**Kick-off memo: rotary fly tying vise**

Anglers who tie streamers keep telling our dealers that their vises leave no room for the hand behind a long hook. We want a table-mounted rotary fly tying vise, with a thread rest, that gives them that room.

**Volume and price.** 1,500 a year. Works cost at most €70, tooling included in the first year.

**It must**
- take hooks from size 28 to 4/0, wire 0.2 to 1.7 mm
- once set for a hook, grip and release it with one finger, at most 30 N, for 50,000 grips
- hold the hook against a 20 N thread pull from any side
- turn without limit both ways by hand, and stay at any angle
- keep at least 90 mm between the post's axis and the hook
- hold the thread level with the hook, 20 to 60 mm beyond the jaws, and let the rest move out of the way
- fit table tops 15 to 55 mm thick, with the hook anywhere from 140 to 190 mm above the top
- use the trade's standard 3/8 in (9.525 mm) post, so that customers' lamps and bases fit
- survive an accidental 80 N push at the jaws with nothing bent or broken; it may slip
- weigh under 500 g complete, since people travel with it
- need no tools for everyday settings

**Environment.** Indoors, with damp materials, wax, varnish and its thinners.

**Our means.** We are a small maker of precision hand tools, with CNC mills and lathes, saws, presses, grinders and an assembly bench. Regular suppliers do castings, forgings, mouldings, sheet work, laser cutting, springs, heat treatment, plating and anodising. Catalogue hardware is no problem.

---

## What the hook and the hand ask

Three loads size the vise.

- **Thread, 20 N.** On a shank about 22 mm out it twists the hook's bend with 0.45 N·m. Two faces at friction 0.15 and an effective radius of 1.5 mm need 0.45 / (2 × 0.15 × 0.0015) = 1,000 N of grip. That is my aim.
- **Accidental push, 80 N at the tips.** With the tips 114 mm from the post, it bends the head's joint with 9.1 N·m.
- **Clamp.** About 600 N in normal use. I allow 1,300 N for a hand's full torque.

## A thousand newtons from one finger

| Option | At the brief's limits | Result |
|---|---|---|
| Jaws closed by a screw | 1,300 N in an M4 screw takes 0.2 × 1,300 N × 4 mm = 1 N·m, or 65 N from finger and thumb on a 16 mm knob | over the 30 N |
| Split collet drawn into a 5° sleeve | 0.75 / tan 5° = 8.6 mm of draw over the wire range; tan 5° = 0.09 sticks at a friction of 0.12 | must be forced off at every release |
| One fixed and one rocking jaw, set by a screw, closed by a cam at the tail | screw takes up the wire size, cam only grips | chosen |

The moving jaw rocks about an M4 adjusting screw. The cam pushes 30.7 mm behind it and the hook sits 9.5 mm ahead, so 400 N at the tail gives 1,290 N on the hook.

The cam is a disc with a 7.8° wedge running between two 3 mm balls. Its slope, 0.137, is below the friction of its two faces together (2 × 0.12), so the lever stays where it is left. The grip loop closes through jaws, balls, cam and screw, and the arm carries none of it.

At the adjusting screw each jaw carries 400 N × 30.7 mm = 12.3 N·m on about 20 mm³, or 600 MPa. That calls for hardened tool steel, as does hard hook wire. The cam is harder still, for the 50,000 grips.

## Room behind a streamer

A long arm puts the tips 114 mm from the post. The fixed jaw has three holes 5 mm apart, so the least reach is 104 mm. The jaw lies in a groove, which keeps it from turning on its single screw.

The blade is thinnest, 4.25 mm, where that groove crosses it. There 80 N × 62.5 mm = 5.0 N·m on about 20 mm³ gives 250 MPa. 6061-T6 yields at 276 MPa, which is too close. 7075-T6 has about twice the strength needed.

## Turning freely, and staying put

A common ball bearing for an 8 mm shaft, the 688, is 16 mm across. It would leave 2 mm of head above the post, and it adds cost to an axis that needs friction anyway. So the shaft runs greased in a reamed, hard anodised bore.

The drag nut squeezes an O-ring between arm and head for the base drag. A side screw adds more through an acetal button. The crank sits on a flat of the shaft, locked between drag nut and end cap.

## Joining a 22 mm head to a 9.5 mm post

Only 6 mm of metal lies between the head's flat and its bore. I want the joint to stay shut all round up to a push of about 70 N, which takes 5.6 kN of preload (5.6 kN / 45.4 mm² × 67.2 mm³ = 8.3 N·m). An M5 spigot turned on the aluminium post would then see 5.6 kN / 14.2 mm² = 394 MPa, and yield.

A class 8.8 steel stud takes that load instead and draws the head onto the post's faced end. At 80 N, prying about the seat's edge asks 9.1 N·m / 4.55 mm = 2.0 kN of the 5.6 kN. The flat is 10 mm under the axis, where the head's band just carries the whole seat.

## Holding post and table

One thumb screw frees height and swivel together. Opposite it the bore has a relief, and the post wedges between its two edges. The contact forces add up to 3.9 times the screw's force, against twice in a round bore.

The clamp opens 73.5 mm. Its frame has about 41 cm³: 110 g in aluminium, 320 g in steel. Steel would take the vise past 500 g. I allow €12,000 for a casting die, which is €8 a piece in the first year, so the frame is milled from plate.

## Thread rest

A bent 3 mm wire carries a grooved spool level with the axis. The wire slides through a support that swings on the post. A friction collar under the support sets the height.

## Pieces and processes

| Piece | Material | Process, and what it asks |
|---|---|---|
| Clamp frame | 6061-T6 | milled, black anodised; one outline, round inside corners |
| Post, head | 6061-T6 | post from rod ground to 9.50 mm, faced and tapped; head turned, milled and reamed; both hard anodised, threads covered |
| Clamp screw | C45 | turned against a centre, zinc plated |
| Pad | S235 | turned, zinc plated, crimped on; skirt open to dies |
| Thumb screws | 11SMnPb30 | turned, knurled, blackened |
| Shaft | stainless 303 | turned, flat milled |
| Clamp knob, crank, drag nut, end cap, collar | 6061-T6 | turned, anodised; crank's eye milled |
| Arm | 7075-T6 | turned, then milled; boss to grip, tool radius at the root |
| Jaws | O1 | milled, ends turned, hardened, faces ground; threads cut soft |
| Cam | O1 | laser cut, wedge milled, hardened, bore ground |
| Adjusting screw | 42CrMo4 | turned, hardened |
| Jaw spring | spring steel | coiled |
| Support | 6061-T6 | sawn from flat bar, ends turned, drilled, hard anodised |
| Cradle wire | stainless 304 | cut, ridged, bent once |
| Spool, drag button | acetal | turned |

Bought: balls, cam axle, O-rings, nylon washers, head stud, mounting screw and nylon-tipped set screw.

## Order of assembly

1. Press the knob on the clamp screw, run the screw through the frame, then crimp on the pad.
2. Set the stud in the post with thread locker and let it cure. Screw the head down to 6 N·m. Slide on support and collar, with its O-ring, from below and fit the support's set screw. Put the post in the clamp and lock it with its thumb screw.
3. Press the shaft into the arm. Join the jaws round balls, spring and cam, screw them to the arm, and fit the jaws' and the shaft's O-rings.
4. Push the shaft through the head. Add washer, drag nut, crank, washer and end cap.
5. Fit the drag button and its screw, then the wire with its spool and thumb screw.

## Check against the brief

| Target | Verdict |
|---|---|
| Wire 0.2–1.7 mm | met: tips open from 0 to over 2.5 mm |
| Finger at most 30 N | to be tested; estimate 23 N |
| 50,000 grips | to be tested |
| 20 N thread pull | met by calculation: sideways, on a shank 20 mm beyond the tips, 20 N asks 2.7 N·m at the post. With a 16 mm knob, 0.6 N·m on the post's screw would hold about 1.9 N·m, or 14 N. The 28 mm knob gives 1.05 N·m for the same finger force (0.6 N·m × 28 / 16), which holds about 3.3 N·m (1.9 N·m × 1.05 / 0.6), or 25 N; the friction is a guess, so the sideways pull must be tried on a sample |
| Endless rotation | met: no stop; holding at any angle to be tested |
| 90 mm to the hook | met: 102 mm at the rear hole, with the bend 2 mm behind the tips |
| Thread 20–60 mm beyond the jaws | met: about 15 to 77 mm from every jaw position; the rest swings aside on the post |
| Tables 15–55 mm | met: 6 to 66 mm |
| Hook 140–190 mm up | met: 122 to 211 mm, with the post through the whole boss |
| 3/8 in post | met by calculation: the rod is ground to 9.50 mm, and the hard coat adds about 0.025 mm, which makes 9.525 mm; a rod of 9.525 mm would come out at about 9.55 mm, 0.025 mm over; still to be tested in other bases |
| 80 N push | not shown: arm 250 MPa against a yield of 503 MPa, shaft 170 MPa against at least 190 MPa, post 218 MPa at full height with the push at its worst slant (80 N × 229 mm on 84 mm³); the head's seat starts to open at about 73 N, and its edge sees 123 + 136 = 259 MPa against a yield of 276 MPa. Tightening by torque can add a quarter to the preload, and 154 + 136 = 290 MPa would yield, so post and head need a stronger alloy, such as 7075-T6, or the preload a closer control; a push test must then confirm the margin |
| Under 500 g | met: about 385 g estimated |
| No tools | met for everyday settings; moving the fixed jaw needs a screwdriver, and resetting the thread rest's swing drag a 2 mm key |
| Damp, wax, varnish, thinners | to be tested: strong thinners can swell the nitrile O-rings, and blackened steel rusts in the damp unless it is kept oiled, which the instructions must say |
| €70 | not costed; machining times and suppliers' prices for 1,500 a year, with tooling, must be added up before release |

Trade-offs I accept:

- Jaws and arm are in line, so a hook's shank runs off the axis by as much as it stands above the tips.
- A lever swing of only 50 to 60° grips with roughly 500 to 1,000 N. Full grip needs about 70° or more, and the user must be told so, since below 1,000 N the hook may slip under a 20 N thread pull.
- On the rear hole the arm's boss stops the lever 19° short of the crest, at 97% of the lift.
- The stud has only 5.7 mm in the head, so its torque must be controlled.
- The loosened post has more play toward the relief than elsewhere.
- Pushed along the table's edge, a clamp at 600 N tilts at about 33 N with the hook 190 mm up (600 N × 10.5 mm / 190 mm).

design.py (build123d, millimetres) builds the pieces and their assembly, and ends with product, the parts list, where each made piece names the folder of its shop programs. Its other words: bodies: what moves as one, the first standing still; joins: how the copies of a body hold; joints: a tree, each at 0 in the pose drawn; after: joints that move first; holds_by: the pair that keeps a setting, or hand, or load; stops: copies that meet at the end of a range; followers: pushed along until they touch; springs: their two ends; order: each copy with the way it comes from, and how far; show: about six seconds of the product at work; stands: false if it is held, hung or bolted down; mounted: what a wall, door or bench holds; comes_out: pulls right out; bends: pressed aside as the other moves; yearly: how many are made in a year; spec: the ratings, loads, sizes and flows of such a product; turn: leaves its place by turning.

FILE: design.py
"""Rotary fly tying vise with cam jaws, a table clamp and a bobbin cradle."""
from math import asin, atan2, cos, degrees, hypot, pi, radians, sin, tan

from build123d import *


M4, M5, M6 = 4, 5, 6
PITCH = {M4: 0.7, M5: 0.8, M6: 1}
TAP_DRILL = {d: d - pitch for d, pitch in PITCH.items()}
EDGE, LEAD = 0.5, 0.7  # chamfers on rims, and on thread starts
KNURL_PITCH, KNURL_W, DIAMOND, DENT_W, DENT_DEPTH = 1, 0.45, 2, 1.8, 0.35

# Setting
STEM_OUT, CRADLE_DROP, TABLE = 133.5, 97.5, 34  # clamp and cradle wire below the rotary axis; table top's thickness
CLAMP_TURN, CRADLE_TURN, LEVER_TURN, SLOT_TURN = 5, 4, 54, 63

# Stem: 3/8 inch, the standard for fly tying bases, lamps and cradles
STEM_D, STEM_BORE, STEM_L = 9.5, 9.63, 211.5  # the hard coat brings the stem to 9.525, and the bores leave room for it
STEM_EDGE, STEM_THREAD_L, STEM_HOLE_L = 0.2, 12, 14.5  # its top is tapped, and is the seat of the head's flat
HEAD_STUD_L, HEAD_STUD_OUT = 16, 5.7  # an M5 stud draws the head onto that seat, and ends short of the shaft

# Clamp frame, from the stem's axis and the top of the boss
FRAME_W, FRAME_H, FRAME_EDGE = 21, 99, 0.4
BOSS_BACK, BOSS_H, BOSS_R, LOCK_DROP = 10.5, 23, 2, 13.5
SPINE_BACK, SPINE_FRONT, HEEL_R, THROAT_R = 2.5, 14, 10, 6
TOP_REACH, TOP_DROP, TOP_TIP, TOP_R = 53, 13, 6, 1.5
RIDGE_Y, RIDGE_RUN, RIDGE_H = 6.5, 3, 1.2
NOTCH_Y, NOTCH_H, NOTCH_RUN = 10.5, 5, 4
INSIDE_R = 3.2
FOOT_REACH, FOOT_H, FOOT_R, SCREW_Y = 47, 12.5, 4, 40.5
SCRIBE_Y, SCRIBE_DEPTH = -2.5, 0.5
CHANNEL_D, CHANNEL_GAP = 10, 0.5  # clears the stem along the spine
VEE_D, VEE_Y = 9.3, 0.5  # relief opposite the stem screw, which wedges the stem between its two edges

# Clamp screw, knob and pad
SCREW_L = 72
SPIGOT_D, SPIGOT_L, PRESS = 5, 8, 0.03  # knurled into the knob
PIN_D, PIN_L, TIP_D, TIP_L, TIP_PLAY = 3.6, 2, 4.7, 3, 0.2  # the necked tip passes through the frame's thread
WHEEL_D, WHEEL_H, WHEEL_BOSS_D, WHEEL_L, WHEEL_R, WHEEL_HOLE_L = 26.5, 6.5, 18, 10.5, 1, 9
PAD_D, PAD_H, PAD_RIM, PAD_HUB_D = 19, 6, 2, 10
SKIRT_H, SKIRT_T, CRIMP = 1.5, 1.1, 0.45  # the pad's skirt is crimped under that tip from the sides

# Thumb screws
KNOB_D, KNOB_BOSS_D, KNOB_BOSS_H = 16, 11, 2
THUMB_H, THUMB_STUD, LOCK_H, LOCK_STUD = 5.5, 7.5, 7.5, 11.5
LOCK_D = 28  # the stem screw's larger knob holds the stem against a sideways thread pull

# Head
HEAD_D, HEAD_L, HEAD_R, BAND_D, BAND_W, HEAD_FLAT = 21, 19, 4.5, 22, 6.5, 10
HEAD_BORE = 8  # hard anodised and greased
BUTTON_D, BUTTON_H = 4, 1.5
CORD, SQUEEZE = 1.5, 0.2  # O-rings

# Shaft
JOURNAL_D, JOURNAL_L, SEAT_L, TAIL_L, KEY_FLAT, DOG_D, DOG_L = 7.94, 18.7, 11.5, 42, 2.3, 4, 3
WASHER_D, WASHER_BORE, WASHER_T = 12, 6.4, 1.6

# Drag nut, crank and end cap
NECK_D, NECK_L = 12.5, 3.5
NUT_L, NUT_BAND_L, NUT_BODY_D = 20, 7, 13.5
EYE_D, EYE_T, CRANK_L, CRANK_D = 15, 7, 55.5, 6.8
WAIST_D, WAIST_START, WAIST_AT, BULB_BACK = 4.3, 29, 40.5, 1
KEY_PLAY, KEY_R = 0.1, 1.4  # D-hole on the shaft's flat
CAP_L, CAP_DOME, CAP_EDGE = 16.5, 1.5, 1
CAP_HOLE_L, CAP_THREAD_L = 13, 11

# Arm, from its rear face
ARM_GAP, ARM_D, ARM_L, ARM_END_R = 0.15, 18, 76, 0.8
ARM_NECK_D, ARM_NECK_L, ARM_CONE_L, ARM_BOSS_L = 15, 4.5, 4, 15.5
BLADE_W, BLADE_END, FLARE_L, FLARE_R, SADDLE_W, ROOT_R = 9.5, 46.5, 4.5, 5, 13.3, 2.7
LIP_START, LIP_H, GROOVE_W, TAIL_ROOM = 52, 1.5, 9.7, 0.5  # seat of the fixed jaw
RECESS_START, RECESS_R = 13, 3.2  # in the boss
SEAL_SEAT_D, SEAL_SEAT_L = 11.6, 1.15  # holds the whole O-ring when the drag nut draws the arm against the head
PIVOT_X, SIGHT_D, BAND_X = 57, 5, 66.3
M4_CLEAR, MOUNT_SEAT, MOUNT_SEAT_D = 4.5, 6.5, 7.3
MOUNT_HEAD_D, MOUNT_HEAD_H, MOUNT_R, MOUNT_L, MOUNT_SLOT_W, MOUNT_SLOT_H = 7, 2.6, 1, 6, 1.2, 1.1  # ISO 1207 M4 x 6

# Jaws, from the cam's axle and the gripping face
JAW_W, JAW_T, JAW_L, JAW_GAP = 9.5, 4.75, 47.5, 1
NOSE_X, NOSE_ANGLE = 40, 26
JAW_TAIL, JAW_TAIL_R, JAW_SWING = 4.5, 3, 14
MOUNT_X, MOUNT_PITCH, MOUNT_HOLES, ADJUST_X = 14, 5, 3, 36
STEP_X, STEP_DEPTH, STEP_R = 7.5, 2.2, 0.5
RELIEF_X, RELIEF_DEPTH = 3, 3.1  # the moving jaw's tail clears the wedge's crest
AXLE_D, AXLE_L, AXLE_HOLE, AXLE_INSET = 4, 10, 4.2, 0.5
GUIDE_W, SCREW_GUIDE_L, AXLE_GUIDE_L = 4.1, 5.2, 4.4  # slots that let the moving jaw rock, and keep the tips in line
BALL_D, BALL_X, BALL_Y, CUP_D = 3, 5.3, 2.4, 3.04  # each ball is bonded into a cup
SPRING_D, SPRING_WIRE, SPRING_COILS, SPRING_FREE = 3.6, 0.4, 5, 8
SPRING_X, SPRING_SEAT_D, SPRING_SEAT_L = 30, 4, 2  # a seat in each jaw, behind the screw
ADJUST_HEAD_D, ADJUST_HEAD_H, ADJUST_L = 7.2, 3.5, 11
ADJUST_PLAIN = 4  # the shank is plain in its slot
ROCKER_W, ROCKER_L, ROCKER_H = 1.5, 7, 0.3  # rib on which that head rocks, so that the screw isn't bent

# Cam: open with the lever forward, it grips as the lever is swung back toward the arm
LEVER_L, LEVER_W, LEVER_T, LEVER_R = 33.5, 5.5, 5, 1
DISC_D, DISC_BLEND, DISC_SINK, AXLE_PRESS = 13, 2.7, 0.7, 0.02
WEDGE, WEDGE_END, WEDGE_R = 7.8, 9.5, 3
TRACK_R, TRACK_DEPTH = 1.6, 0.2  # a greased track in each face spreads the ball's load

# Cradle
COLLAR_D, COLLAR_H, COLLAR_R, COLLAR_LIP_D, COLLAR_LIP_H = 16, 5.5, 1, 12, 1.7
GLAND_D, GLAND_W, GLAND_Z, GLAND_RING = 12, 2, 3.3, 9.5  # groove and bore of its O-ring
SUPPORT_W, SUPPORT_H, SUPPORT_FRONT, SUPPORT_BACK, SUPPORT_DOME_D = 12.7, 9.5, 15, 10.5, 16.5
TENSION_L, TENSION_KEY = 5, 2  # nylon-tipped M4 set screw
WIRE_D, WIRE_HOLE, WIRE_Y, WIRE_TAIL, WIRE_REACH, WIRE_R, WIRE_EDGE = 3, 3.2, 7.5, 54, 143.5, 18, 0.3
SPOOL_D, SPOOL_L, SPOOL_BODY_L, SPOOL_FLANGE, SPOOL_WAIST_D, SPOOL_R, SPOOL_WIRE = 9.5, 18.5, 8.5, 2.5, 6.3, 1, 4.7
SPOOL_HOLE, SPOOL_GRIP = 2.9, 2  # the wire ends this far past the spool's axis
BARB_L = 5  # M3 dies raise ridges 3.3 across on that end, which bite into the spool; drawn plain like a thread

# Places that follow
PAD_Z = WHEEL_L + SCREW_L + PIN_L
FRAME_Z = PAD_Z + PAD_H + TABLE + TOP_DROP
AXIS_Z = FRAME_Z + STEM_OUT
ARM_X = HEAD_L / 2 + ARM_GAP
CAM_X = ARM_X + PIVOT_X
MOUNTS = [MOUNT_X + n * MOUNT_PITCH for n in range(MOUNT_HOLES)]
REAR_PIVOT_X = PIVOT_X - (MOUNT_HOLES - 1) * MOUNT_PITCH  # with the jaws on their last hole
GROOVE_START = REAR_PIVOT_X - JAW_TAIL - TAIL_ROOM
NUT_X = -HEAD_L / 2 - WASHER_T - NUT_L
CAP_X = NUT_X - EYE_T - WASHER_T
NUT_GRIP = NECK_L + CAP_EDGE, NUT_BAND_L - 2 * CAP_EDGE  # start and length of the knurl
CAP_GRIP = NECK_L + CAP_EDGE, CAP_L - CAP_DOME - NECK_L - 2 * CAP_EDGE
SHAFT_L = SEAT_L + JOURNAL_L + TAIL_L
FLAT_START = ARM_X + SEAT_L - NUT_X - 2
CRADLE_Z = AXIS_Z - CRADLE_DROP
COLLAR_Z = CRADLE_Z - SUPPORT_H / 2
VEE_L = BOSS_H + CHANNEL_GAP + CHANNEL_D / 2
BALL_OUT = BALL_D / 2 - TRACK_DEPTH  # from a ball's centre to the cam's face
LEVER_Z = BALL_OUT - DISC_SINK
LIFT = BALL_X * tan(radians(WEDGE))
BALL_SPAN = JAW_GAP + 2 * BALL_Y - LIFT * cos(radians(LEVER_TURN))  # between the balls' centres, with the lever square to the arm

UP = (Align.CENTER, Align.CENTER, Align.MIN)
DOWN = (Align.CENTER, Align.CENTER, Align.MAX)


def rim(builder, d, z):
    """The round edge of that diameter at that height."""
    return [e for e in builder.edges().filter_by(GeomType.CIRCLE) if abs(2 * e.radius - d) + abs(e.arc_center.Z - z) < 0.001]


def corners(sketch, *points):
    """The sketch's corners at those points."""
    return [sketch.vertices().sort_by_distance(point)[0] for point in points]


def straight_knurl(d, z, length):
    """The grooves of a straight knurl."""
    count = 2 * round(pi * d / KNURL_PITCH / 2)
    with BuildPart() as grooves:
        with Locations((0, 0, z)), PolarLocations(d / 2, count, 180 / count):
            Box(KNURL_W, KNURL_W, length, rotation=(0, 0, 45), align=UP)
    return grooves.part


def diamond_knurl(d, z, length):
    """The dents of a diamond knurl, in staggered rows."""
    count, rows = round(pi * d / DIAMOND), int(2 * length / DIAMOND) - 1
    with BuildPart() as dent:
        with BuildSketch(Plane.YZ.offset(0.05)):
            RegularPolygon(DENT_W / 2, 4)
        extrude(amount=-DENT_DEPTH - 0.05, taper=45)
    return [Pos(0, 0, z + (row + 1) * length / (rows + 1)) * place * dent.part
            for row in range(rows) for place in PolarLocations(d / 2, count, row * 180 / count)]


def frame_outline():
    foot_top, notch_end = FOOT_H - FRAME_H, -TOP_DROP - NOTCH_H
    outline = [  # y, z, radius
        (-BOSS_BACK, 0, BOSS_R), (-BOSS_BACK, -BOSS_H, BOSS_R), (SPINE_BACK, -BOSS_H, INSIDE_R), (SPINE_BACK, -FRAME_H, HEEL_R),
        (FOOT_REACH, -FRAME_H, FOOT_R), (FOOT_REACH, foot_top, BOSS_R), (SPINE_FRONT, foot_top, THROAT_R),
        (SPINE_FRONT, notch_end - NOTCH_RUN, INSIDE_R), (NOTCH_Y, notch_end, INSIDE_R), (NOTCH_Y, -TOP_DROP, INSIDE_R),
        (TOP_REACH, -TOP_DROP, TOP_R), (TOP_REACH, TOP_TIP - TOP_DROP, TOP_R),
        (RIDGE_Y + RIDGE_RUN, -RIDGE_H, THROAT_R), (RIDGE_Y, 0, TOP_R)]
    with BuildSketch() as sketch:
        Polygon(*[(y, z) for y, z, _ in outline], align=None)
        for y, z, radius in outline:
            fillet(corners(sketch, (y, z)), radius)
    return sketch.sketch


def make_clamp_frame():
    with BuildPart() as frame:
        with BuildSketch(Plane.YZ):
            add(frame_outline())
        extrude(amount=FRAME_W / 2, both=True)
        sides = frame.faces().sort_by(Axis.X)
        chamfer(sides[0].edges() + sides[-1].edges(), FRAME_EDGE)
        with Locations(Pos(0, SCRIBE_Y, 0) * Rot(45, 0, 0)):
            Box(FRAME_W, SCRIBE_DEPTH * 2**0.5, SCRIBE_DEPTH * 2**0.5, mode=Mode.SUBTRACT)
        Hole(STEM_BORE / 2)
        with Locations((0, VEE_Y, 0)):
            Hole(VEE_D / 2, VEE_L)
        with Locations((0, 0, -VEE_L)):
            Sphere(CHANNEL_D / 2, mode=Mode.SUBTRACT)
            Cylinder(CHANNEL_D / 2, FRAME_H, align=DOWN, mode=Mode.SUBTRACT)
        with Locations(Pos(0, -BOSS_BACK, -LOCK_DROP) * Rot(90, 0, 0)):
            Hole(M5 / 2, BOSS_BACK)
        with Locations((0, SCREW_Y, FOOT_H - FRAME_H)):
            Hole(M6 / 2, FOOT_H)
    return frame.part


def clamp_screw_blank():
    with BuildPart() as blank:
        Cylinder((SPIGOT_D + PRESS) / 2, SPIGOT_L, align=DOWN)
        Cylinder(M6 / 2, SCREW_L - LEAD, align=UP)
        with Locations((0, 0, SCREW_L)):
            Cone(M6 / 2, TIP_D / 2, LEAD, align=DOWN)
        Cylinder(TIP_D / 2, SCREW_L + PIN_L + TIP_L, align=UP)
        chamfer(rim(blank, SPIGOT_D + PRESS, -SPIGOT_L) + rim(blank, TIP_D, SCREW_L + PIN_L + TIP_L), EDGE)
    return blank.part


def make_clamp_screw():
    with BuildPart() as screw:
        add(clamp_screw_blank())
        with Locations((0, 0, SCREW_L)):
            add(make_ring(M6, PIN_D, PIN_L), mode=Mode.SUBTRACT)
    return screw.part


def make_clamp_knob():
    with BuildPart() as knob:
        Cylinder(WHEEL_D / 2, WHEEL_H, align=UP)
        Cylinder(WHEEL_BOSS_D / 2, WHEEL_L, align=UP)
        fillet(rim(knob, WHEEL_D, WHEEL_H) + rim(knob, WHEEL_BOSS_D, WHEEL_L), WHEEL_R)
        chamfer(rim(knob, WHEEL_D, 0), EDGE)
        add(straight_knurl(WHEEL_D, 0, WHEEL_H), mode=Mode.SUBTRACT)
        with Locations((0, 0, WHEEL_L)):
            Hole(SPIGOT_D / 2, WHEEL_HOLE_L)
    return knob.part


def make_pad(crimp=CRIMP):
    socket = (TIP_D + TIP_PLAY) / 2
    with BuildPart() as pad:
        with BuildSketch(Plane.XZ):
            Polygon((0, PAD_H), (0, TIP_L), (socket, TIP_L), (socket, 0), (socket - crimp, -SKIRT_H), (socket + SKIRT_T - crimp, -SKIRT_H),
                    (socket + SKIRT_T, 0), (PAD_HUB_D / 2, 0), (PAD_D / 2, PAD_H - PAD_RIM), (PAD_D / 2, PAD_H), align=None)
        revolve(axis=Axis.Z)
        chamfer(rim(pad, PAD_D, PAD_H), EDGE)
    return pad.part


def make_thumb_screw(knob_h=THUMB_H, stud=THUMB_STUD, knob_d=KNOB_D):
    """The origin is the tip, which bears on the work."""
    with BuildPart() as screw:
        with Locations((0, 0, stud + KNOB_BOSS_H)):
            Cylinder(knob_d / 2, knob_h, align=UP)
            chamfer(screw.edges().filter_by(GeomType.CIRCLE), EDGE)
            Cylinder(KNOB_BOSS_D / 2, KNOB_BOSS_H, align=DOWN)
        Cylinder(M5 / 2, stud, align=UP)
        chamfer(rim(screw, M5, 0), LEAD)
        add(straight_knurl(knob_d, stud + KNOB_BOSS_H, knob_h), mode=Mode.SUBTRACT)
    return screw.part


def make_stem_screw():
    return make_thumb_screw(LOCK_H, LOCK_STUD, LOCK_D)


def make_stem():
    with BuildPart() as stem:
        Cylinder(STEM_D / 2, STEM_L, align=DOWN)
        chamfer(rim(stem, STEM_D, -STEM_L), LEAD)
        chamfer(rim(stem, STEM_D, 0), STEM_EDGE)
        CounterBoreHole(TAP_DRILL[M5] / 2, M5 / 2, STEM_THREAD_L, STEM_HOLE_L)
    return stem.part


def head_blank():
    with BuildPart() as blank:
        Cylinder(HEAD_D / 2, HEAD_L)
        fillet(blank.edges().filter_by(GeomType.CIRCLE), HEAD_R)
        Cylinder(BAND_D / 2, BAND_W)
        Hole(HEAD_BORE / 2)
    return blank.part


def make_head():
    """The bore lies along z, the stem comes from +x and the drag screw from -y."""
    with BuildPart() as head:
        add(head_blank())
        split(bisect_by=Plane.YZ.offset(HEAD_FLAT), keep=Keep.BOTTOM)
        with Locations(Plane.YZ.offset(HEAD_FLAT)):
            Hole(M5 / 2, HEAD_FLAT)
        with Locations(Plane.XZ.offset(BAND_D / 2)):
            Hole(M5 / 2, BAND_D / 2)
    return head.part


def make_drag_button():
    with BuildPart() as button:
        Cylinder(BUTTON_D / 2, BUTTON_H, align=UP)
    return button.part


def shaft_blank():
    with BuildPart() as blank:
        Cylinder((HEAD_BORE + PRESS) / 2, SEAT_L, align=UP)  # knurled, and pressed to the floor of the arm's hole
        Cylinder(JOURNAL_D / 2, SEAT_L + JOURNAL_L, align=UP)
        Cylinder(M6 / 2, SHAFT_L - DOG_L, align=UP)
        Cylinder(DOG_D / 2, SHAFT_L, align=UP)
        chamfer(rim(blank, HEAD_BORE + PRESS, 0), LEAD)
        chamfer(rim(blank, JOURNAL_D, SEAT_L + JOURNAL_L) + rim(blank, M6, SHAFT_L - DOG_L), EDGE)
    return blank.part


def make_shaft():
    with BuildPart() as shaft:
        add(shaft_blank())
        with BuildSketch(Plane.XY.offset(FLAT_START)):
            with Locations((KEY_FLAT + M6 / 2, 0)):
                Rectangle(M6, M6)
        extrude(amount=TAIL_L, mode=Mode.SUBTRACT)
    return shaft.part


def drag_nut_blank():
    with BuildPart() as nut:
        with Locations((0, 0, NECK_L)):
            Cylinder(KNOB_D / 2, NUT_BAND_L, align=UP)
            chamfer(nut.edges().filter_by(GeomType.CIRCLE), CAP_EDGE)
            Cylinder(NECK_D / 2, NECK_L, align=DOWN)
            Cylinder(NUT_BODY_D / 2, NUT_L - NECK_L, align=UP)
        chamfer(rim(nut, NUT_BODY_D, NUT_L), EDGE)
        Hole(M6 / 2)
    return nut.part


def make_drag_nut():
    with BuildPart() as nut:
        add(drag_nut_blank())
        add(diamond_knurl(KNOB_D, *NUT_GRIP), mode=Mode.SUBTRACT)
    return nut.part


def crank_blank():
    r, bulb = CRANK_D / 2, CRANK_D / 2 - CRANK_L
    with BuildPart() as blank:
        with BuildSketch(Plane.XZ):
            with BuildLine():
                Polyline((0, -CRANK_L), (0, 0), (r, 0), (r, -WAIST_START))
                ThreePointArc((r, -WAIST_START), (WAIST_D / 2, -WAIST_AT), (r, bulb + BULB_BACK))
                Line((r, bulb + BULB_BACK), (r, bulb))
                RadiusArc((r, bulb), (0, -CRANK_L), r)
            make_face()
        revolve(axis=Axis.Z)
        Sphere(EYE_D / 2)
    return blank.part


def crank_hole():
    with BuildSketch() as hole:
        Circle(M6 / 2 + KEY_PLAY)
        split(bisect_by=Plane.XZ.offset(-KEY_FLAT - KEY_PLAY), keep=Keep.TOP)
        fillet(hole.vertices().group_by(Axis.Y)[-1], KEY_R)
    return hole.sketch


def make_crank():
    with BuildPart() as crank:
        add(crank_blank())
        Box(EYE_T, 2 * EYE_D, 3 * CRANK_L, mode=Mode.INTERSECT)
        with BuildSketch(Plane.YZ):
            add(crank_hole())
        extrude(amount=EYE_T, both=True, mode=Mode.SUBTRACT)
    return crank.part


def end_cap_blank():
    with BuildPart() as cap:
        with BuildSketch(Plane.XZ) as section:
            with BuildLine():
                Polyline((0, CAP_L), (0, 0), (NECK_D / 2, 0), (NECK_D / 2, NECK_L), (KNOB_D / 2, NECK_L), (KNOB_D / 2, CAP_L - CAP_DOME))
                TangentArc((0, CAP_L), (KNOB_D / 2, CAP_L - CAP_DOME), tangent=(1, 0))
            make_face()
            fillet(corners(section, (KNOB_D / 2, NECK_L), (KNOB_D / 2, CAP_L - CAP_DOME)), CAP_EDGE)
        revolve(axis=Axis.Z)
        with Locations(Rot(180, 0, 0)):
            CounterBoreHole(TAP_DRILL[M6] / 2, M6 / 2, CAP_THREAD_L, CAP_HOLE_L)
    return cap.part


def make_end_cap():
    with BuildPart() as cap:
        add(end_cap_blank())
        add(diamond_knurl(KNOB_D, *CAP_GRIP), mode=Mode.SUBTRACT)
    return cap.part


def arm_blank():
    neck, boss = ARM_NECK_D / 2, ARM_D / 2
    with BuildPart() as blank:
        with BuildSketch() as section:
            Polygon((0, 0), (ARM_L, 0), (ARM_L, boss), (ARM_NECK_L + ARM_CONE_L, boss), (ARM_NECK_L, neck), (0, neck), align=None)
            fillet(corners(section, (ARM_NECK_L + ARM_CONE_L, boss), (ARM_NECK_L, neck)), FLARE_R)
            fillet(corners(section, (ARM_L, boss), (0, neck)), ARM_END_R)
        revolve(axis=Axis.X)
    return blank.part

def arm_cutaway():
    """What is milled from one side of the arm, to leave the blade and the saddle."""
    root, flare, saddle = (ARM_BOSS_L, BLADE_W / 2), (BLADE_END, BLADE_W / 2), (BLADE_END + FLARE_L, SADDLE_W / 2)
    with BuildSketch() as cutaway:
        Polygon(root, flare, saddle, (ARM_L + ARM_D, SADDLE_W / 2), (ARM_L + ARM_D, ARM_D), (ARM_BOSS_L, ARM_D), align=None)
        fillet(corners(cutaway, root), ROOT_R)
        fillet(corners(cutaway, flare, saddle), FLARE_R)
    return cutaway.sketch

def make_arm():
    from_start = (Align.MIN, Align.CENTER)
    with BuildPart() as arm:
        add(arm_blank())
        with BuildSketch(Plane.XZ):
            add(arm_cutaway())
            mirror(about=Plane.XZ)
        extrude(amount=ARM_D, both=True, mode=Mode.SUBTRACT)
        with BuildSketch(Plane.XZ.offset(JAW_T - LIP_H)):  # the blade's inner side
            with Locations((ARM_BOSS_L, 0)):
                Rectangle(ARM_L, 2 * ARM_D, align=from_start)
            with Locations((RECESS_START, 0)):
                RectangleRounded(ARM_L, GROOVE_W, RECESS_R, align=from_start)
        extrude(amount=-ARM_D, mode=Mode.SUBTRACT)
        with BuildSketch(Plane.XZ.offset(JAW_T)):  # the jaw's groove
            with Locations((GROOVE_START, 0)):
                Rectangle(LIP_START - GROOVE_START, ARM_D, align=from_start)
                Rectangle(ARM_L, GROOVE_W, align=from_start)
        extrude(amount=-ARM_D, mode=Mode.SUBTRACT)
        with Locations(Plane.ZY):
            Hole(SEAL_SEAT_D / 2, SEAL_SEAT_L)
            with Locations((0, 0, -SEAL_SEAT_L)):
                CounterSinkHole(HEAD_BORE / 2, HEAD_BORE / 2 + EDGE, SEAT_L - SEAL_SEAT_L, 90)
        with Locations(Plane.XZ.offset(ARM_D / 2)):
            with Locations((PIVOT_X, 0)):
                Hole(SIGHT_D / 2)
            with Locations((PIVOT_X + MOUNT_X, 0)):
                CounterBoreHole(M4_CLEAR / 2, MOUNT_SEAT_D / 2, ARM_D / 2 - MOUNT_SEAT)
    return arm.part


def jaw_ends():
    """The cone and the rounded tail that are turned on both jaws, about a line in the gripping face."""
    slope, lean, r = tan(radians(NOSE_ANGLE)), sin(radians(NOSE_ANGLE)), JAW_SWING / 2
    apex = NOSE_X + JAW_T / slope
    with BuildPart() as ends:
        with BuildSketch() as section:
            Polygon((apex, 0), (apex - r / slope, r), (-JAW_TAIL, r), (-JAW_TAIL, -r), (apex - r / slope, -r), align=None)
            fillet(corners(section, (apex, 0)), (apex - JAW_L) * lean / (1 - lean))
            fillet(corners(section, (-JAW_TAIL, r)), JAW_TAIL_R)
            split(bisect_by=Plane.XZ, keep=Keep.BOTTOM)
        revolve(axis=Axis.X)
    return ends.part


def jaw_step(x, depth):
    """What is milled from the inner side of a tail."""
    with BuildPart() as step:
        with BuildSketch(Plane.XZ):
            with Locations((x, -depth)):
                RectangleRounded(JAW_L, JAW_T, STEP_R, align=(Align.MAX, Align.MIN))
        extrude(amount=JAW_W, both=True)
    return step.part


def jaw():
    """What both jaws share. The gripping face is z = 0 and looks up."""
    with BuildPart() as body:
        Box(3 * JAW_L, JAW_W, JAW_T, align=DOWN)
        add(jaw_ends(), mode=Mode.INTERSECT)
        add(jaw_step(STEP_X, STEP_DEPTH), mode=Mode.SUBTRACT)
        with Locations((BALL_X, 0, (CUP_D - BALL_D) / 2 - BALL_Y)):
            Sphere(CUP_D / 2, mode=Mode.SUBTRACT)
            Cylinder(CUP_D / 2, BALL_Y, align=UP, mode=Mode.SUBTRACT)
        with Locations((SPRING_X, 0)):
            Hole(SPRING_SEAT_D / 2, SPRING_SEAT_L)
    return body.part


def make_fixed_jaw():
    with BuildPart() as fixed:
        add(jaw())
        with Locations((ADJUST_X, 0, -JAW_T)):
            Box(ROCKER_W, ROCKER_L, ROCKER_H, align=DOWN)
        Hole(AXLE_HOLE / 2)
        with Locations(*[(x, 0) for x in MOUNTS]):
            Hole(M4 / 2)
        with BuildSketch():
            with Locations((ADJUST_X, 0)):
                SlotOverall(SCREW_GUIDE_L, GUIDE_W)
        extrude(amount=-JAW_W, mode=Mode.SUBTRACT)
    return fixed.part


def make_moving_jaw():
    with BuildPart() as moving:
        add(jaw())
        add(jaw_step(RELIEF_X, RELIEF_DEPTH), mode=Mode.SUBTRACT)
        with BuildSketch():
            SlotOverall(AXLE_GUIDE_L, GUIDE_W)
        extrude(amount=-JAW_W, mode=Mode.SUBTRACT)
        with Locations((ADJUST_X, 0)):
            Hole(M4 / 2)
    return moving.part


def cam_outline():
    with BuildSketch() as outline:
        Circle(DISC_D / 2)
        SlotCenterPoint((LEVER_L / 2, 0), (LEVER_L - LEVER_W / 2, 0), LEVER_W)
        fillet(corners(outline, (DISC_D / 2, LEVER_W / 2), (DISC_D / 2, -LEVER_W / 2)), DISC_BLEND)
    return outline.sketch


def cam_face():
    """What is cut from one side of the disc: a flat face with a track. The ball's centre runs in z = 0."""
    with BuildPart() as cut:
        with BuildSketch(Plane.XZ):
            with Locations((WEDGE_END, -BALL_OUT)):
                RectangleRounded(2 * DISC_D, DISC_D, WEDGE_R, align=(Align.MAX, Align.MIN))
        extrude(amount=DISC_D, both=True)
        with Locations((0, 0, TRACK_R - BALL_D / 2)):
            Torus(BALL_X, TRACK_R)
    return cut.part


def make_cam():
    """The fixed jaw's ball runs in z = 0. The wedge is thickest opposite the lever, so it serves either hand."""
    with BuildPart() as cam:
        with BuildSketch(Plane.XY.offset(LEVER_Z)):
            add(cam_outline())
        extrude(amount=LEVER_T)
        levels = cam.edges().group_by(Axis.Z)
        fillet(levels[0] + levels[-1], LEVER_R)
        with Locations(Rot(180, 0, 0), Pos(0, 0, BALL_SPAN) * Rot(0, WEDGE, 0)):
            add(cam_face(), mode=Mode.SUBTRACT)
        Hole((AXLE_D - AXLE_PRESS) / 2)
    return cam.part


def make_adjusting_screw():
    with BuildPart() as screw:
        Cylinder(ADJUST_HEAD_D / 2, ADJUST_HEAD_H, align=UP)
        Cylinder(M4 / 2, ADJUST_L, align=DOWN)
        chamfer(rim(screw, ADJUST_HEAD_D, ADJUST_HEAD_H) + rim(screw, M4, -ADJUST_L), EDGE)
        add(straight_knurl(ADJUST_HEAD_D, 0, ADJUST_HEAD_H), mode=Mode.SUBTRACT)
    return screw.part


def make_ring(outside, bore, height):
    with BuildPart() as ring:
        Cylinder(outside / 2, height, align=UP)
        Hole(bore / 2)
    return ring.part


def make_jaw_spring():
    return make_ring(SPRING_D, SPRING_D - 2 * SPRING_WIRE, 2 * SPRING_SEAT_L + JAW_GAP)


def make_collar():
    with BuildPart() as collar:
        Cylinder(COLLAR_D / 2, COLLAR_H, align=DOWN)
        fillet(rim(collar, COLLAR_D, -COLLAR_H), COLLAR_R)
        Cylinder(COLLAR_LIP_D / 2, COLLAR_H + COLLAR_LIP_H, align=DOWN)
        chamfer(rim(collar, COLLAR_D, 0) + rim(collar, COLLAR_LIP_D, -COLLAR_H - COLLAR_LIP_H), EDGE)
        Hole(STEM_BORE / 2)
        with Locations((0, 0, -GLAND_Z)):
            Cylinder(GLAND_D / 2, GLAND_W, align=UP, mode=Mode.SUBTRACT)
    return collar.part


def support_ends():
    """The domes that are turned on both ends of the support."""
    with BuildPart() as ends:
        with BuildSketch():
            with Locations((0, (SUPPORT_BACK - SUPPORT_FRONT) / 2)):
                SlotOverall(SUPPORT_FRONT + SUPPORT_BACK, SUPPORT_DOME_D, rotation=90)
            split(bisect_by=Plane.YZ)
        revolve(axis=Axis.Y)
    return ends.part


def make_cradle_support():
    with BuildPart() as support:
        Box(SUPPORT_W, 3 * SUPPORT_FRONT, SUPPORT_H)
        add(support_ends(), mode=Mode.INTERSECT)
        Hole(STEM_BORE / 2)
        with Locations(Plane.XZ.offset(SUPPORT_FRONT)):
            Hole(M5 / 2, SUPPORT_FRONT)
        with Locations(Plane.ZX.offset(SUPPORT_BACK)):
            Hole(M4 / 2, SUPPORT_BACK)
        with Locations(Pos(0, -WIRE_Y, 0) * Rot(0, 90, 0)):
            Hole(WIRE_HOLE / 2)
    return support.part


def make_cradle_wire():
    with BuildPart() as wire:
        with BuildLine():
            FilletPolyline((-WIRE_TAIL, 0, 0), (WIRE_REACH, 0, 0), (WIRE_REACH, 0, CRADLE_DROP + SPOOL_GRIP), radius=WIRE_R)
        with BuildSketch(Plane.YZ.offset(-WIRE_TAIL)):
            Circle(WIRE_D / 2)
        sweep()
        chamfer(wire.faces().filter_by(GeomType.PLANE).edges(), WIRE_EDGE)
    return wire.part


def spool_blank():
    r, flange = SPOOL_D / 2, SPOOL_L - SPOOL_FLANGE
    with BuildPart() as blank:
        with BuildSketch(Plane.XZ) as section:
            with BuildLine():
                Polyline((r, flange), (r, SPOOL_L), (0, SPOOL_L), (0, 0), (r, 0), (r, SPOOL_BODY_L))
                ThreePointArc((r, SPOOL_BODY_L), (SPOOL_WAIST_D / 2, (SPOOL_BODY_L + flange) / 2), (r, flange))
            make_face()
            fillet(section.vertices().group_by(Axis.X)[-1], SPOOL_R)
        revolve(axis=Axis.Z)
    return blank.part


def make_spool():
    with BuildPart() as spool:
        add(spool_blank())
        with Locations(Pos(0, -SPOOL_D / 2, SPOOL_WIRE) * Rot(90, 0, 0)):
            Hole(SPOOL_HOLE / 2, SPOOL_D / 2 + SPOOL_GRIP)
    return spool.part


# Bought parts
def make_mounting_screw():
    with BuildPart() as screw:
        Cylinder(MOUNT_HEAD_D / 2, MOUNT_HEAD_H, align=UP)
        fillet(rim(screw, MOUNT_HEAD_D, MOUNT_HEAD_H), MOUNT_R)
        Cylinder(M4 / 2, MOUNT_L, align=DOWN)
        with Locations((0, 0, MOUNT_HEAD_H)):
            Box(MOUNT_HEAD_D, MOUNT_SLOT_W, MOUNT_SLOT_H, align=DOWN, mode=Mode.SUBTRACT)
    return screw.part


def make_tension_screw():
    with BuildPart() as screw:
        Cylinder(M4 / 2, TENSION_L, align=DOWN)
        chamfer(screw.edges().filter_by(GeomType.CIRCLE), EDGE)
        with BuildSketch():
            RegularPolygon(TENSION_KEY / 2, 6, major_radius=False)
        extrude(amount=-TENSION_KEY, mode=Mode.SUBTRACT)
    return screw.part


def make_head_stud():
    with BuildPart() as stud:
        Cylinder(M5 / 2, HEAD_STUD_L, align=DOWN)
        chamfer(rim(stud, M5, -HEAD_STUD_L), EDGE)
    return stud.part


def make_o_ring(bore):
    with BuildPart() as ring:
        Torus((bore + CORD) / 2, CORD / 2)
    return ring.part


def make_jaw_o_ring():
    """Stretched round the arm's saddle and both jaws."""
    side, back = SADDLE_W / 2, JAW_GAP + JAW_T
    shoulder = -((ARM_D / 2) ** 2 - side**2) ** 0.5
    with BuildPart() as ring:
        with BuildLine(Plane.YZ) as path:
            Polyline((shoulder, side), (LIP_H - JAW_T, side), (back, JAW_W / 2), (back, -JAW_W / 2), (LIP_H - JAW_T, -side), (shoulder, -side))
            ThreePointArc((shoulder, -side), (-ARM_D / 2, 0), (shoulder, side))
        cord = path.wire().offset_2d(CORD / 2 - SQUEEZE)
        with BuildSketch(Plane(cord @ 0, z_dir=cord % 0)):
            Circle(CORD / 2)
        sweep(path=cord)
    return ring.part


def make_axle():
    with BuildPart() as axle:
        Cylinder(AXLE_D / 2, AXLE_L, align=UP)
    return axle.part


def make_ball():
    with BuildPart() as ball:
        Sphere(BALL_D / 2)
    return ball.part


FORWARD, BACKWARD, NEAR, FAR = Rot(0, 90, 0), Rot(0, -90, 0), Rot(90, 0, 0), Rot(-90, 0, 0)  # where a piece's z points
CLAMP = Rot(0, 0, CLAMP_TURN)
ROTOR = Pos(0, 0, AXIS_Z)
JAWS = ROTOR * Pos(CAM_X, 0, 0)
CRADLE = Pos(0, 0, CRADLE_Z) * Rot(0, 0, CRADLE_TURN)

if __name__ == "__main__":
    washer = make_ring(WASHER_D, WASHER_BORE, WASHER_T)
    thumb_screw, ball = make_thumb_screw(), make_ball()
    assembly = Compound(children=[
        CLAMP * Pos(0, 0, FRAME_Z) * make_clamp_frame(),  # Clamp frame-1
        CLAMP * Pos(0, SCREW_Y, WHEEL_L) * make_clamp_screw(),  # Clamp screw-1
        CLAMP * Pos(0, SCREW_Y, 0) * make_clamp_knob(),  # Clamp knob-1
        CLAMP * Pos(0, SCREW_Y, PAD_Z) * make_pad(),  # Pad-1
        CLAMP * Pos(0, -STEM_D / 2, FRAME_Z - LOCK_DROP) * NEAR * make_stem_screw(),  # Stem screw-1
        ROTOR * Pos(0, 0, -HEAD_FLAT) * make_stem(),  # Stem-1
        ROTOR * Pos(0, 0, HEAD_STUD_OUT - HEAD_FLAT) * make_head_stud(),  # Head stud-1
        ROTOR * FORWARD * make_head(),  # Head-1
        ROTOR * Pos(0, -JOURNAL_D / 2, 0) * NEAR * make_drag_button(),  # Drag button-1
        ROTOR * Pos(0, -JOURNAL_D / 2 - BUTTON_H, 0) * NEAR * thumb_screw,  # Thumb screw-1
        ROTOR * Pos(ARM_X + SEAT_L, 0, 0) * BACKWARD * make_shaft(),  # Shaft-1
        ROTOR * Pos(ARM_X + (SEAL_SEAT_L - ARM_GAP) / 2, 0, 0) * FORWARD * make_o_ring(HEAD_BORE),  # Shaft O-ring-1
        ROTOR * Pos(-HEAD_L / 2, 0, 0) * BACKWARD * washer,  # Washer-1
        ROTOR * Pos(NUT_X, 0, 0) * FORWARD * make_drag_nut(),  # Drag nut-1
        ROTOR * Pos(NUT_X - EYE_T / 2, 0, 0) * make_crank(),  # Crank-1
        ROTOR * Pos(CAP_X, 0, 0) * FORWARD * washer,  # Washer-2
        ROTOR * Pos(CAP_X, 0, 0) * BACKWARD * make_end_cap(),  # End cap-1
        ROTOR * Pos(ARM_X, 0, 0) * make_arm(),  # Arm-1
        JAWS * FAR * make_fixed_jaw(),  # Fixed jaw-1
        JAWS * Pos(0, JAW_GAP, 0) * NEAR * make_moving_jaw(),  # Moving jaw-1
        JAWS * Pos(0, -BALL_Y, 0) * FAR * Rot(0, 0, 180 - LEVER_TURN) * make_cam(),  # Cam-1
        JAWS * Pos(0, AXLE_INSET - JAW_T, 0) * FAR * make_axle(),  # Cam axle-1
        JAWS * Pos(BALL_X, -BALL_Y, 0) * ball,  # Ball-1
        JAWS * Pos(BALL_X, JAW_GAP + BALL_Y, 0) * ball,  # Ball-2
        JAWS * Pos(SPRING_X, -SPRING_SEAT_L, 0) * FAR * make_jaw_spring(),  # Jaw spring-1
        JAWS * Pos(ADJUST_X, -JAW_T - ROCKER_H, 0) * NEAR * make_adjusting_screw(),  # Adjusting screw-1
        JAWS * Pos(MOUNT_X, -MOUNT_SEAT, 0) * NEAR * Rot(0, 0, SLOT_TURN) * make_mounting_screw(),  # Mounting screw-1
        ROTOR * Pos(ARM_X + BAND_X, 0, 0) * make_jaw_o_ring(),  # Jaw O-ring-1
        Pos(0, 0, COLLAR_Z) * make_collar(),  # Collar-1
        Pos(0, 0, COLLAR_Z - GLAND_Z + GLAND_W / 2) * make_o_ring(GLAND_RING),  # Collar O-ring-1
        CRADLE * make_cradle_support(),  # Cradle support-1
        CRADLE * Pos(0, STEM_D / 2 + TENSION_L, 0) * FAR * make_tension_screw(),  # Tension screw-1
        CRADLE * Pos(0, -WIRE_Y - WIRE_D / 2, 0) * NEAR * thumb_screw,  # Thumb screw-2
        CRADLE * Pos(0, -WIRE_Y, 0) * make_cradle_wire(),  # Cradle wire-1
        CRADLE * Pos(WIRE_REACH, SPOOL_WIRE - WIRE_Y, CRADLE_DROP) * NEAR * make_spool(),  # Spool-1
    ])


def at(place, x=0, y=0, z=0):
    return list((place * Pos(x, y, z)).position)


def way(place, x, y, z):
    return list((place * Pos(x, y, z)).position - place.position)


def made(name, material, finish, **more):
    return {name: {"folder": name.lower().replace(" ", "_"), "material": material, "finish": finish, **more}}


def thread(male, d, start, end):
    return {"male": male, "d": d, "pitch": PITCH[d], "from": start, "to": end}


ALUMINIUM, FREE_STEEL, TOOL_STEEL, ACETAL = "aluminium 6061-T6", "free-cutting steel 11SMnPb30", "tool steel O1", "acetal (POM)"
BLACK, CLEAR, OXIDE = "black anodised", "aluminium", "blackened steel"
X, Y, Z = [1, 0, 0], [0, 1, 0], [0, 0, 1]
OUT_OF_CLAMP, OUT_OF_CRADLE, ALONG_WIRE = way(CLAMP, 0, -1, 0), way(CRADLE, 0, -1, 0), way(CRADLE, 1, 0, 0)
LEVER_STOP = 180 - degrees(atan2(JAW_W / 2, STEP_X) + asin(LEVER_W / 2 / hypot(JAW_W / 2, STEP_X)))  # each way from the arm's line
LEVER_RANGE = [LEVER_TURN - LEVER_STOP, LEVER_TURN + LEVER_STOP]
SCREW_RANGE = [-360 * (PAD_Z - SKIRT_H - FRAME_Z + FRAME_H - FOOT_H), 360 * (FRAME_Z - FRAME_H - WHEEL_L)]
COLLAR_ROOM = COLLAR_Z - COLLAR_H - COLLAR_LIP_H - FRAME_Z
THUMB_RANGE = [0, 360 * THUMB_STUD / PITCH[M5]]
GAP_PER_DEGREE = PITCH[M4] / 360 * (JAW_L - BALL_X) / (ADJUST_X - BALL_X)
ADJUST_RANGE = [-360 * JAW_T / PITCH[M4], JAW_GAP / GAP_PER_DEGREE]  # from right out to tips shut

product = {
    "name": "Rotary fly tying vise",
    "yearly": 1500,
    "pieces": {
        **made("Clamp frame", ALUMINIUM, BLACK, threads=[thread(False, M6, [0, SCREW_Y, -FRAME_H], [0, SCREW_Y, FOOT_H - FRAME_H]),
                                                        thread(False, M5, [0, -BOSS_BACK, -LOCK_DROP], [0, -STEM_BORE / 2, -LOCK_DROP])]),
        **made("Clamp screw", "steel C45", "zinc steel", threads=[thread(True, M6, [0, 0, 0], [0, 0, SCREW_L])]),
        **made("Clamp knob", ALUMINIUM, BLACK),
        **made("Pad", "mild steel S235", "zinc steel", set=True),
        **made("Stem screw", FREE_STEEL, OXIDE, threads=[thread(True, M5, [0, 0, 0], [0, 0, LOCK_STUD])]),
        **made("Thumb screw", FREE_STEEL, OXIDE, threads=[thread(True, M5, [0, 0, 0], [0, 0, THUMB_STUD])]),
        **made("Stem", ALUMINIUM, CLEAR, threads=[thread(False, M5, [0, 0, 0], [0, 0, -STEM_THREAD_L])]),
        **made("Head", ALUMINIUM, BLACK, threads=[thread(False, M5, [0, -BAND_D / 2, 0], [0, -HEAD_BORE / 2, 0]),
                                                 thread(False, M5, [HEAD_FLAT, 0, 0], [HEAD_BORE / 2, 0, 0])]),
        **made("Drag button", ACETAL, "white plastic"),
        **made("Shaft", "stainless steel 303", "stainless steel", threads=[thread(True, M6, [0, 0, SEAT_L + JOURNAL_L], [0, 0, SHAFT_L - DOG_L])]),
        **made("Drag nut", ALUMINIUM, CLEAR, threads=[thread(False, M6, [0, 0, 0], [0, 0, NUT_L])]),
        **made("Crank", ALUMINIUM, BLACK),
        **made("End cap", ALUMINIUM, CLEAR, threads=[thread(False, M6, [0, 0, 0], [0, 0, CAP_THREAD_L])]),
        **made("Arm", "aluminium 7075-T6", CLEAR),
        **made("Fixed jaw", TOOL_STEEL, OXIDE, threads=[thread(False, M4, [x, 0, 0], [x, 0, -JAW_T]) for x in MOUNTS]),
        **made("Moving jaw", TOOL_STEEL, OXIDE, threads=[thread(False, M4, [ADJUST_X, 0, 0], [ADJUST_X, 0, -JAW_T])]),
        **made("Cam", TOOL_STEEL, OXIDE),
        **made("Adjusting screw", "alloy steel 42CrMo4", OXIDE, threads=[thread(True, M4, [0, 0, -ADJUST_L], [0, 0, -ADJUST_PLAIN])]),
        **made("Jaw spring", "spring steel", "steel"),
        **made("Collar", ALUMINIUM, CLEAR),

        **made("Cradle support", ALUMINIUM, CLEAR, threads=[thread(False, M5, [0, -SUPPORT_FRONT, 0], [0, -WIRE_Y - WIRE_HOLE / 2, 0]),
                                                           thread(False, M4, [0, SUPPORT_BACK, 0], [0, STEM_BORE / 2, 0])]),
        **made("Cradle wire", "stainless steel 304", "stainless steel"),  # hard drawn
        **made("Spool", ACETAL, "black plastic"),
        "Cam axle": {"bought": f"ISO2338 {AXLE_D}x{AXLE_L}"},

        "Head stud": {"bought": f"ROD M{M5}x{HEAD_STUD_L}", "material": "bolt steel 23MnB4", "finish": "zinc steel"},  # DIN 976, class 8.8
        "Ball": {"bought": f"BALL {BALL_D}"},
        "Washer": {"bought": "NYLON M6"},
        "Shaft O-ring": {"bought": f"ORING {HEAD_BORE}x{CORD}", "material": "rubber NBR"},
        "Collar O-ring": {"bought": f"ORING {GLAND_RING}x{CORD}", "material": "rubber NBR"},
        "Jaw O-ring": {"bought": "nitrile O-ring 12 x 1.5, stretched", "material": "rubber NBR", "finish": "black rubber", "grams": 0.1},
        "Mounting screw": {"bought": "slotted cheese head screw ISO 1207 M4 x 6, A2", "material": "stainless steel 304", "finish": "stainless steel",
                           "threads": [thread(True, M4, [0, 0, 0], [0, 0, -MOUNT_L])]},
        "Tension screw": {"bought": "nylon-tipped set screw M4 x 5, A2", "material": "stainless steel 304", "finish": "stainless steel",
                          "threads": [thread(True, M4, [0, 0, 0], [0, 0, -TENSION_L])]},
    },
    "bodies": {
        "clamp": ["Clamp frame-1"],
        "clamp screw": ["Clamp screw-1", "Clamp knob-1"],
        "pad": ["Pad-1"],
        "stem screw": ["Stem screw-1"],
        "stem": ["Stem-1", "Head stud-1", "Head-1", "Drag button-1"],
        "drag screw": ["Thumb screw-1"],
        # Drag nut and end cap are set on the shaft's thread, and the jaws on one of three holes; locked, they turn as one
        "rotor": ["Arm-1", "Shaft-1", "Shaft O-ring-1", "Washer-1", "Drag nut-1", "Crank-1", "Washer-2", "End cap-1",
                  "Fixed jaw-1", "Mounting screw-1", "Ball-1", "Jaw spring-1", "Jaw O-ring-1"],
        "cam": ["Cam-1", "Cam axle-1"],
        "adjuster": ["Adjusting screw-1"],
        "jaw": ["Moving jaw-1", "Ball-2"],
        "collar": ["Collar-1", "Collar O-ring-1"],
        "support": ["Cradle support-1", "Tension screw-1"],  # the screw is set once with a key
        "wire screw": ["Thumb screw-2"],
        "wire": ["Cradle wire-1", "Spool-1"],  # the spool can be twisted stiffly on its ridges
    },
    "joins": [["Clamp screw-1", "Clamp knob-1", "press"], ["Shaft-1", "Arm-1", "press"],
              ["Ball-1", "Fixed jaw-1", "glue"], ["Ball-2", "Moving jaw-1", "glue"],  # retaining compound
              ["Cam axle-1", "Cam-1", "press"], ["Cradle wire-1", "Spool-1", "press"]],
    "joints": [
        {"name": "clamping", "type": "screw", "on": "clamp", "moves": "clamp screw", "at": at(CLAMP, 0, SCREW_Y, PAD_Z), "axis": Z,
         "pitch": PITCH[M6], "range": SCREW_RANGE},
        {"name": "pad swivel", "type": "hinge", "on": "clamp screw", "moves": "pad", "at": at(CLAMP, 0, SCREW_Y, PAD_Z), "axis": Z},
        {"name": "stem lock", "type": "screw", "on": "clamp", "moves": "stem screw", "at": at(CLAMP, 0, -BOSS_BACK, FRAME_Z - LOCK_DROP),
         "axis": OUT_OF_CLAMP, "pitch": PITCH[M5], "range": THUMB_RANGE, "comes_out": True},
        # With the collar pushed up, the stem goes lower than this
        {"name": "height", "type": "turn-slide", "on": "clamp", "moves": "stem", "at": [0, 0, FRAME_Z], "axis": Z,
         "range": {"slide": [-COLLAR_ROOM, STEM_L + HEAD_FLAT - STEM_OUT], "turn": [-180, 180]}, "comes_out": True, "after": {"stem lock": 180}, "holds_by": ["Stem screw-1", "Stem-1"]},
        {"name": "drag", "type": "screw", "on": "stem", "moves": "drag screw", "at": at(ROTOR, 0, -BAND_D / 2), "axis": [0, -1, 0],
         "pitch": PITCH[M5], "range": THUMB_RANGE, "comes_out": True},
        {"name": "rotation", "type": "hinge", "on": "stem", "moves": "rotor", "at": at(ROTOR), "axis": X, "holds_by": ["Drag button-1", "Shaft-1"]},
        {"name": "lever", "type": "hinge", "on": "rotor", "moves": "cam", "at": at(JAWS), "axis": Y, "range": LEVER_RANGE, "holds_by": ["Cam-1", "Ball-2"]},
        # The moving jaw rises with its ball and rocks on it; the slots on axle and adjusting screw guide it sideways
        {"name": "grip", "type": "turn-slide", "on": "rotor", "moves": "jaw", "at": at(JAWS, BALL_X, JAW_GAP + BALL_Y), "axis": Y, "about": Z,
         "range": {"slide": [-1.1, 0.5], "turn": [-2.5, 3.5]}},
        {"name": "adjust", "type": "screw", "on": "jaw", "moves": "adjuster", "at": at(JAWS, ADJUST_X), "axis": Y,
         "pitch": PITCH[M4], "range": ADJUST_RANGE, "comes_out": True},
        # The collar can also turn, and the support only rests on it
        {"name": "cradle height", "type": "slide", "on": "stem", "moves": "collar", "at": [0, 0, COLLAR_Z], "axis": Z,
         "range": [-COLLAR_ROOM, CRADLE_DROP - KNOB_D], "holds_by": ["Collar O-ring-1", "Stem-1"]},
        {"name": "swing", "type": "hinge", "on": "collar", "moves": "support", "at": at(CRADLE), "axis": Z, "holds_by": ["Tension screw-1", "Stem-1"]},
        {"name": "wire lock", "type": "screw", "on": "support", "moves": "wire screw", "at": at(CRADLE, 0, -SUPPORT_FRONT), "axis": OUT_OF_CRADLE,
         "pitch": PITCH[M5], "range": THUMB_RANGE, "comes_out": True},
        # The spool meets the jaws; swung aside, the wire slides in as far as its bend
        {"name": "reach", "type": "slide", "on": "support", "moves": "wire", "at": at(CRADLE, 0, -WIRE_Y), "axis": ALONG_WIRE,
         "range": [-24, WIRE_TAIL + SUPPORT_W / 2], "comes_out": True, "after": {"wire lock": 180}, "holds_by": ["Thumb screw-2", "Cradle wire-1"]},
    ],
    "stops": [
        *[{"joint": "lever", "at": end, "between": ["Cam-1", "Fixed jaw-1"]} for end in LEVER_RANGE],
        {"joint": "adjust", "at": ADJUST_RANGE[1], "between": ["Moving jaw-1", "Fixed jaw-1"]},
        {"joint": "clamping", "at": SCREW_RANGE[0], "between": ["Pad-1", "Clamp frame-1"]},
        {"joint": "clamping", "at": SCREW_RANGE[1], "between": ["Clamp knob-1", "Clamp frame-1"]},
    ],
    "followers": [{"joint": "grip.slide", "between": ["Ball-2", "Cam-1"], "toward": -1},
                  {"joint": "grip.turn", "between": ["Adjusting screw-1", "Fixed jaw-1"], "toward": 1}],
    "springs": [{"copy": "Jaw spring-1", "from": ["rotor", at(JAWS, SPRING_X, -SPRING_SEAT_L)], "to": ["jaw", at(JAWS, SPRING_X, JAW_GAP + SPRING_SEAT_L)]}],
    "bends": [["Jaw O-ring-1", "Moving jaw-1"]],
    "order": [
        {"put": ["Clamp frame-1"]},
        {"group": "spindle", "steps": [{"put": ["Clamp screw-1"]}, {"put": ["Clamp knob-1"], "from": [0, 0, -1], "travel": 12}]},
        {"put": ["@spindle"], "from": [0, 0, -1], "travel": 60},
        {"put": ["Pad-1"], "from": Z, "travel": 10},
        {"group": "column", "steps": [
            {"put": ["Stem-1"]},
            {"put": ["Head stud-1"], "from": Z, "travel": 15},  # set to a gauge in thread locker, which cures before the head goes on
            {"put": ["Head-1"], "from": Z, "travel": 10},  # screwed down with thread locker, to 6 N m
            {"put": ["Cradle support-1"], "from": [0, 0, -1], "travel": 135},
            {"group": "collar", "steps": [{"put": ["Collar-1"]}, {"put": ["Collar O-ring-1"], "from": Z, "travel": 6}]},
            {"put": ["@collar"], "from": [0, 0, -1], "travel": 125},
            {"put": ["Tension screw-1"], "from": way(CRADLE, 0, 1, 0), "travel": 10}]},
        {"put": ["@column"], "from": Z, "travel": 95},
        {"put": ["Stem screw-1"], "from": OUT_OF_CLAMP, "travel": 12},
        {"group": "rotor", "steps": [
            {"put": ["Arm-1"]},
            {"put": ["Shaft-1"], "from": [-1, 0, 0], "travel": 15},  # pressed by a sleeve on the journal's end, which is keyed on the flat
            {"group": "jaws", "steps": [
                {"put": ["Fixed jaw-1"]},
                {"put": ["Ball-1", "Jaw spring-1"], "from": Y, "travel": 8},
                {"group": "cam", "steps": [{"put": ["Cam-1"]}, {"put": ["Cam axle-1"], "from": [0, -1, 0], "travel": 12}]},
                {"put": ["@cam"], "from": Y, "travel": 10},
                {"group": "jaw", "steps": [{"put": ["Moving jaw-1"]}, {"put": ["Ball-2"], "from": [0, -1, 0], "travel": 6}]},
                {"put": ["@jaw"], "from": Y, "travel": 10},
                {"put": ["Adjusting screw-1"], "from": [0, -1, 0], "travel": 12}]},
            {"put": ["@jaws"], "from": Y, "travel": 20},
            {"put": ["Mounting screw-1"], "from": [0, -1, 0], "travel": 10},
            {"put": ["Jaw O-ring-1"], "from": X, "travel": 45},
            {"put": ["Shaft O-ring-1"], "from": [-1, 0, 0], "travel": 65}]},
        {"put": ["@rotor"], "from": X, "travel": 65},
        *[{"put": [copy], "from": [-1, 0, 0], "travel": 45} for copy in ("Washer-1", "Drag nut-1", "Crank-1", "Washer-2", "End cap-1")],
        *[{"put": [copy], "from": [0, -1, 0], "travel": 12} for copy in ("Drag button-1", "Thumb screw-1")],
        {"group": "cradle", "steps": [{"put": ["Cradle wire-1"]}, {"put": ["Spool-1"], "from": Z, "travel": 10}]},
        {"put": ["@cradle"], "from": ALONG_WIRE, "travel": 65},
        {"put": ["Thumb screw-2"], "from": OUT_OF_CRADLE, "travel": 10},
    ],
    "show": [
        {"move": {"lever": -70}, "seconds": 0.7},
        {"move": {"adjust": 330}, "seconds": 0.7},
        {"move": {"lever": 24}, "seconds": 0.9},
        {"move": {"rotation": 720}, "seconds": 2.4, "steady": True},
        {"move": {"swing": 60}, "seconds": 0.9},
        {"move": {"lever": -70}, "seconds": 0.7},
    ],
    "spec": {"loads": [*[{"on": "Fixed jaw-1", "newtons": 20, "way": pull, "at": at(JAWS, JAW_L - 2)} for pull in ([0, 0, -1], Y)],  # the strongest thread
                       {"on": "Pad-1", "newtons": 1300, "way": [0, 0, -1]}],  # a hand's full torque on the clamp knob
             "work": [{"drive": "lever", "by": "finger", "out": "grip.slide", "travel": 1.1, "newtons": 400}]},
    "stands": False,
    "mounted": ["Clamp frame-1"],  # the table is squeezed between frame and pad
}
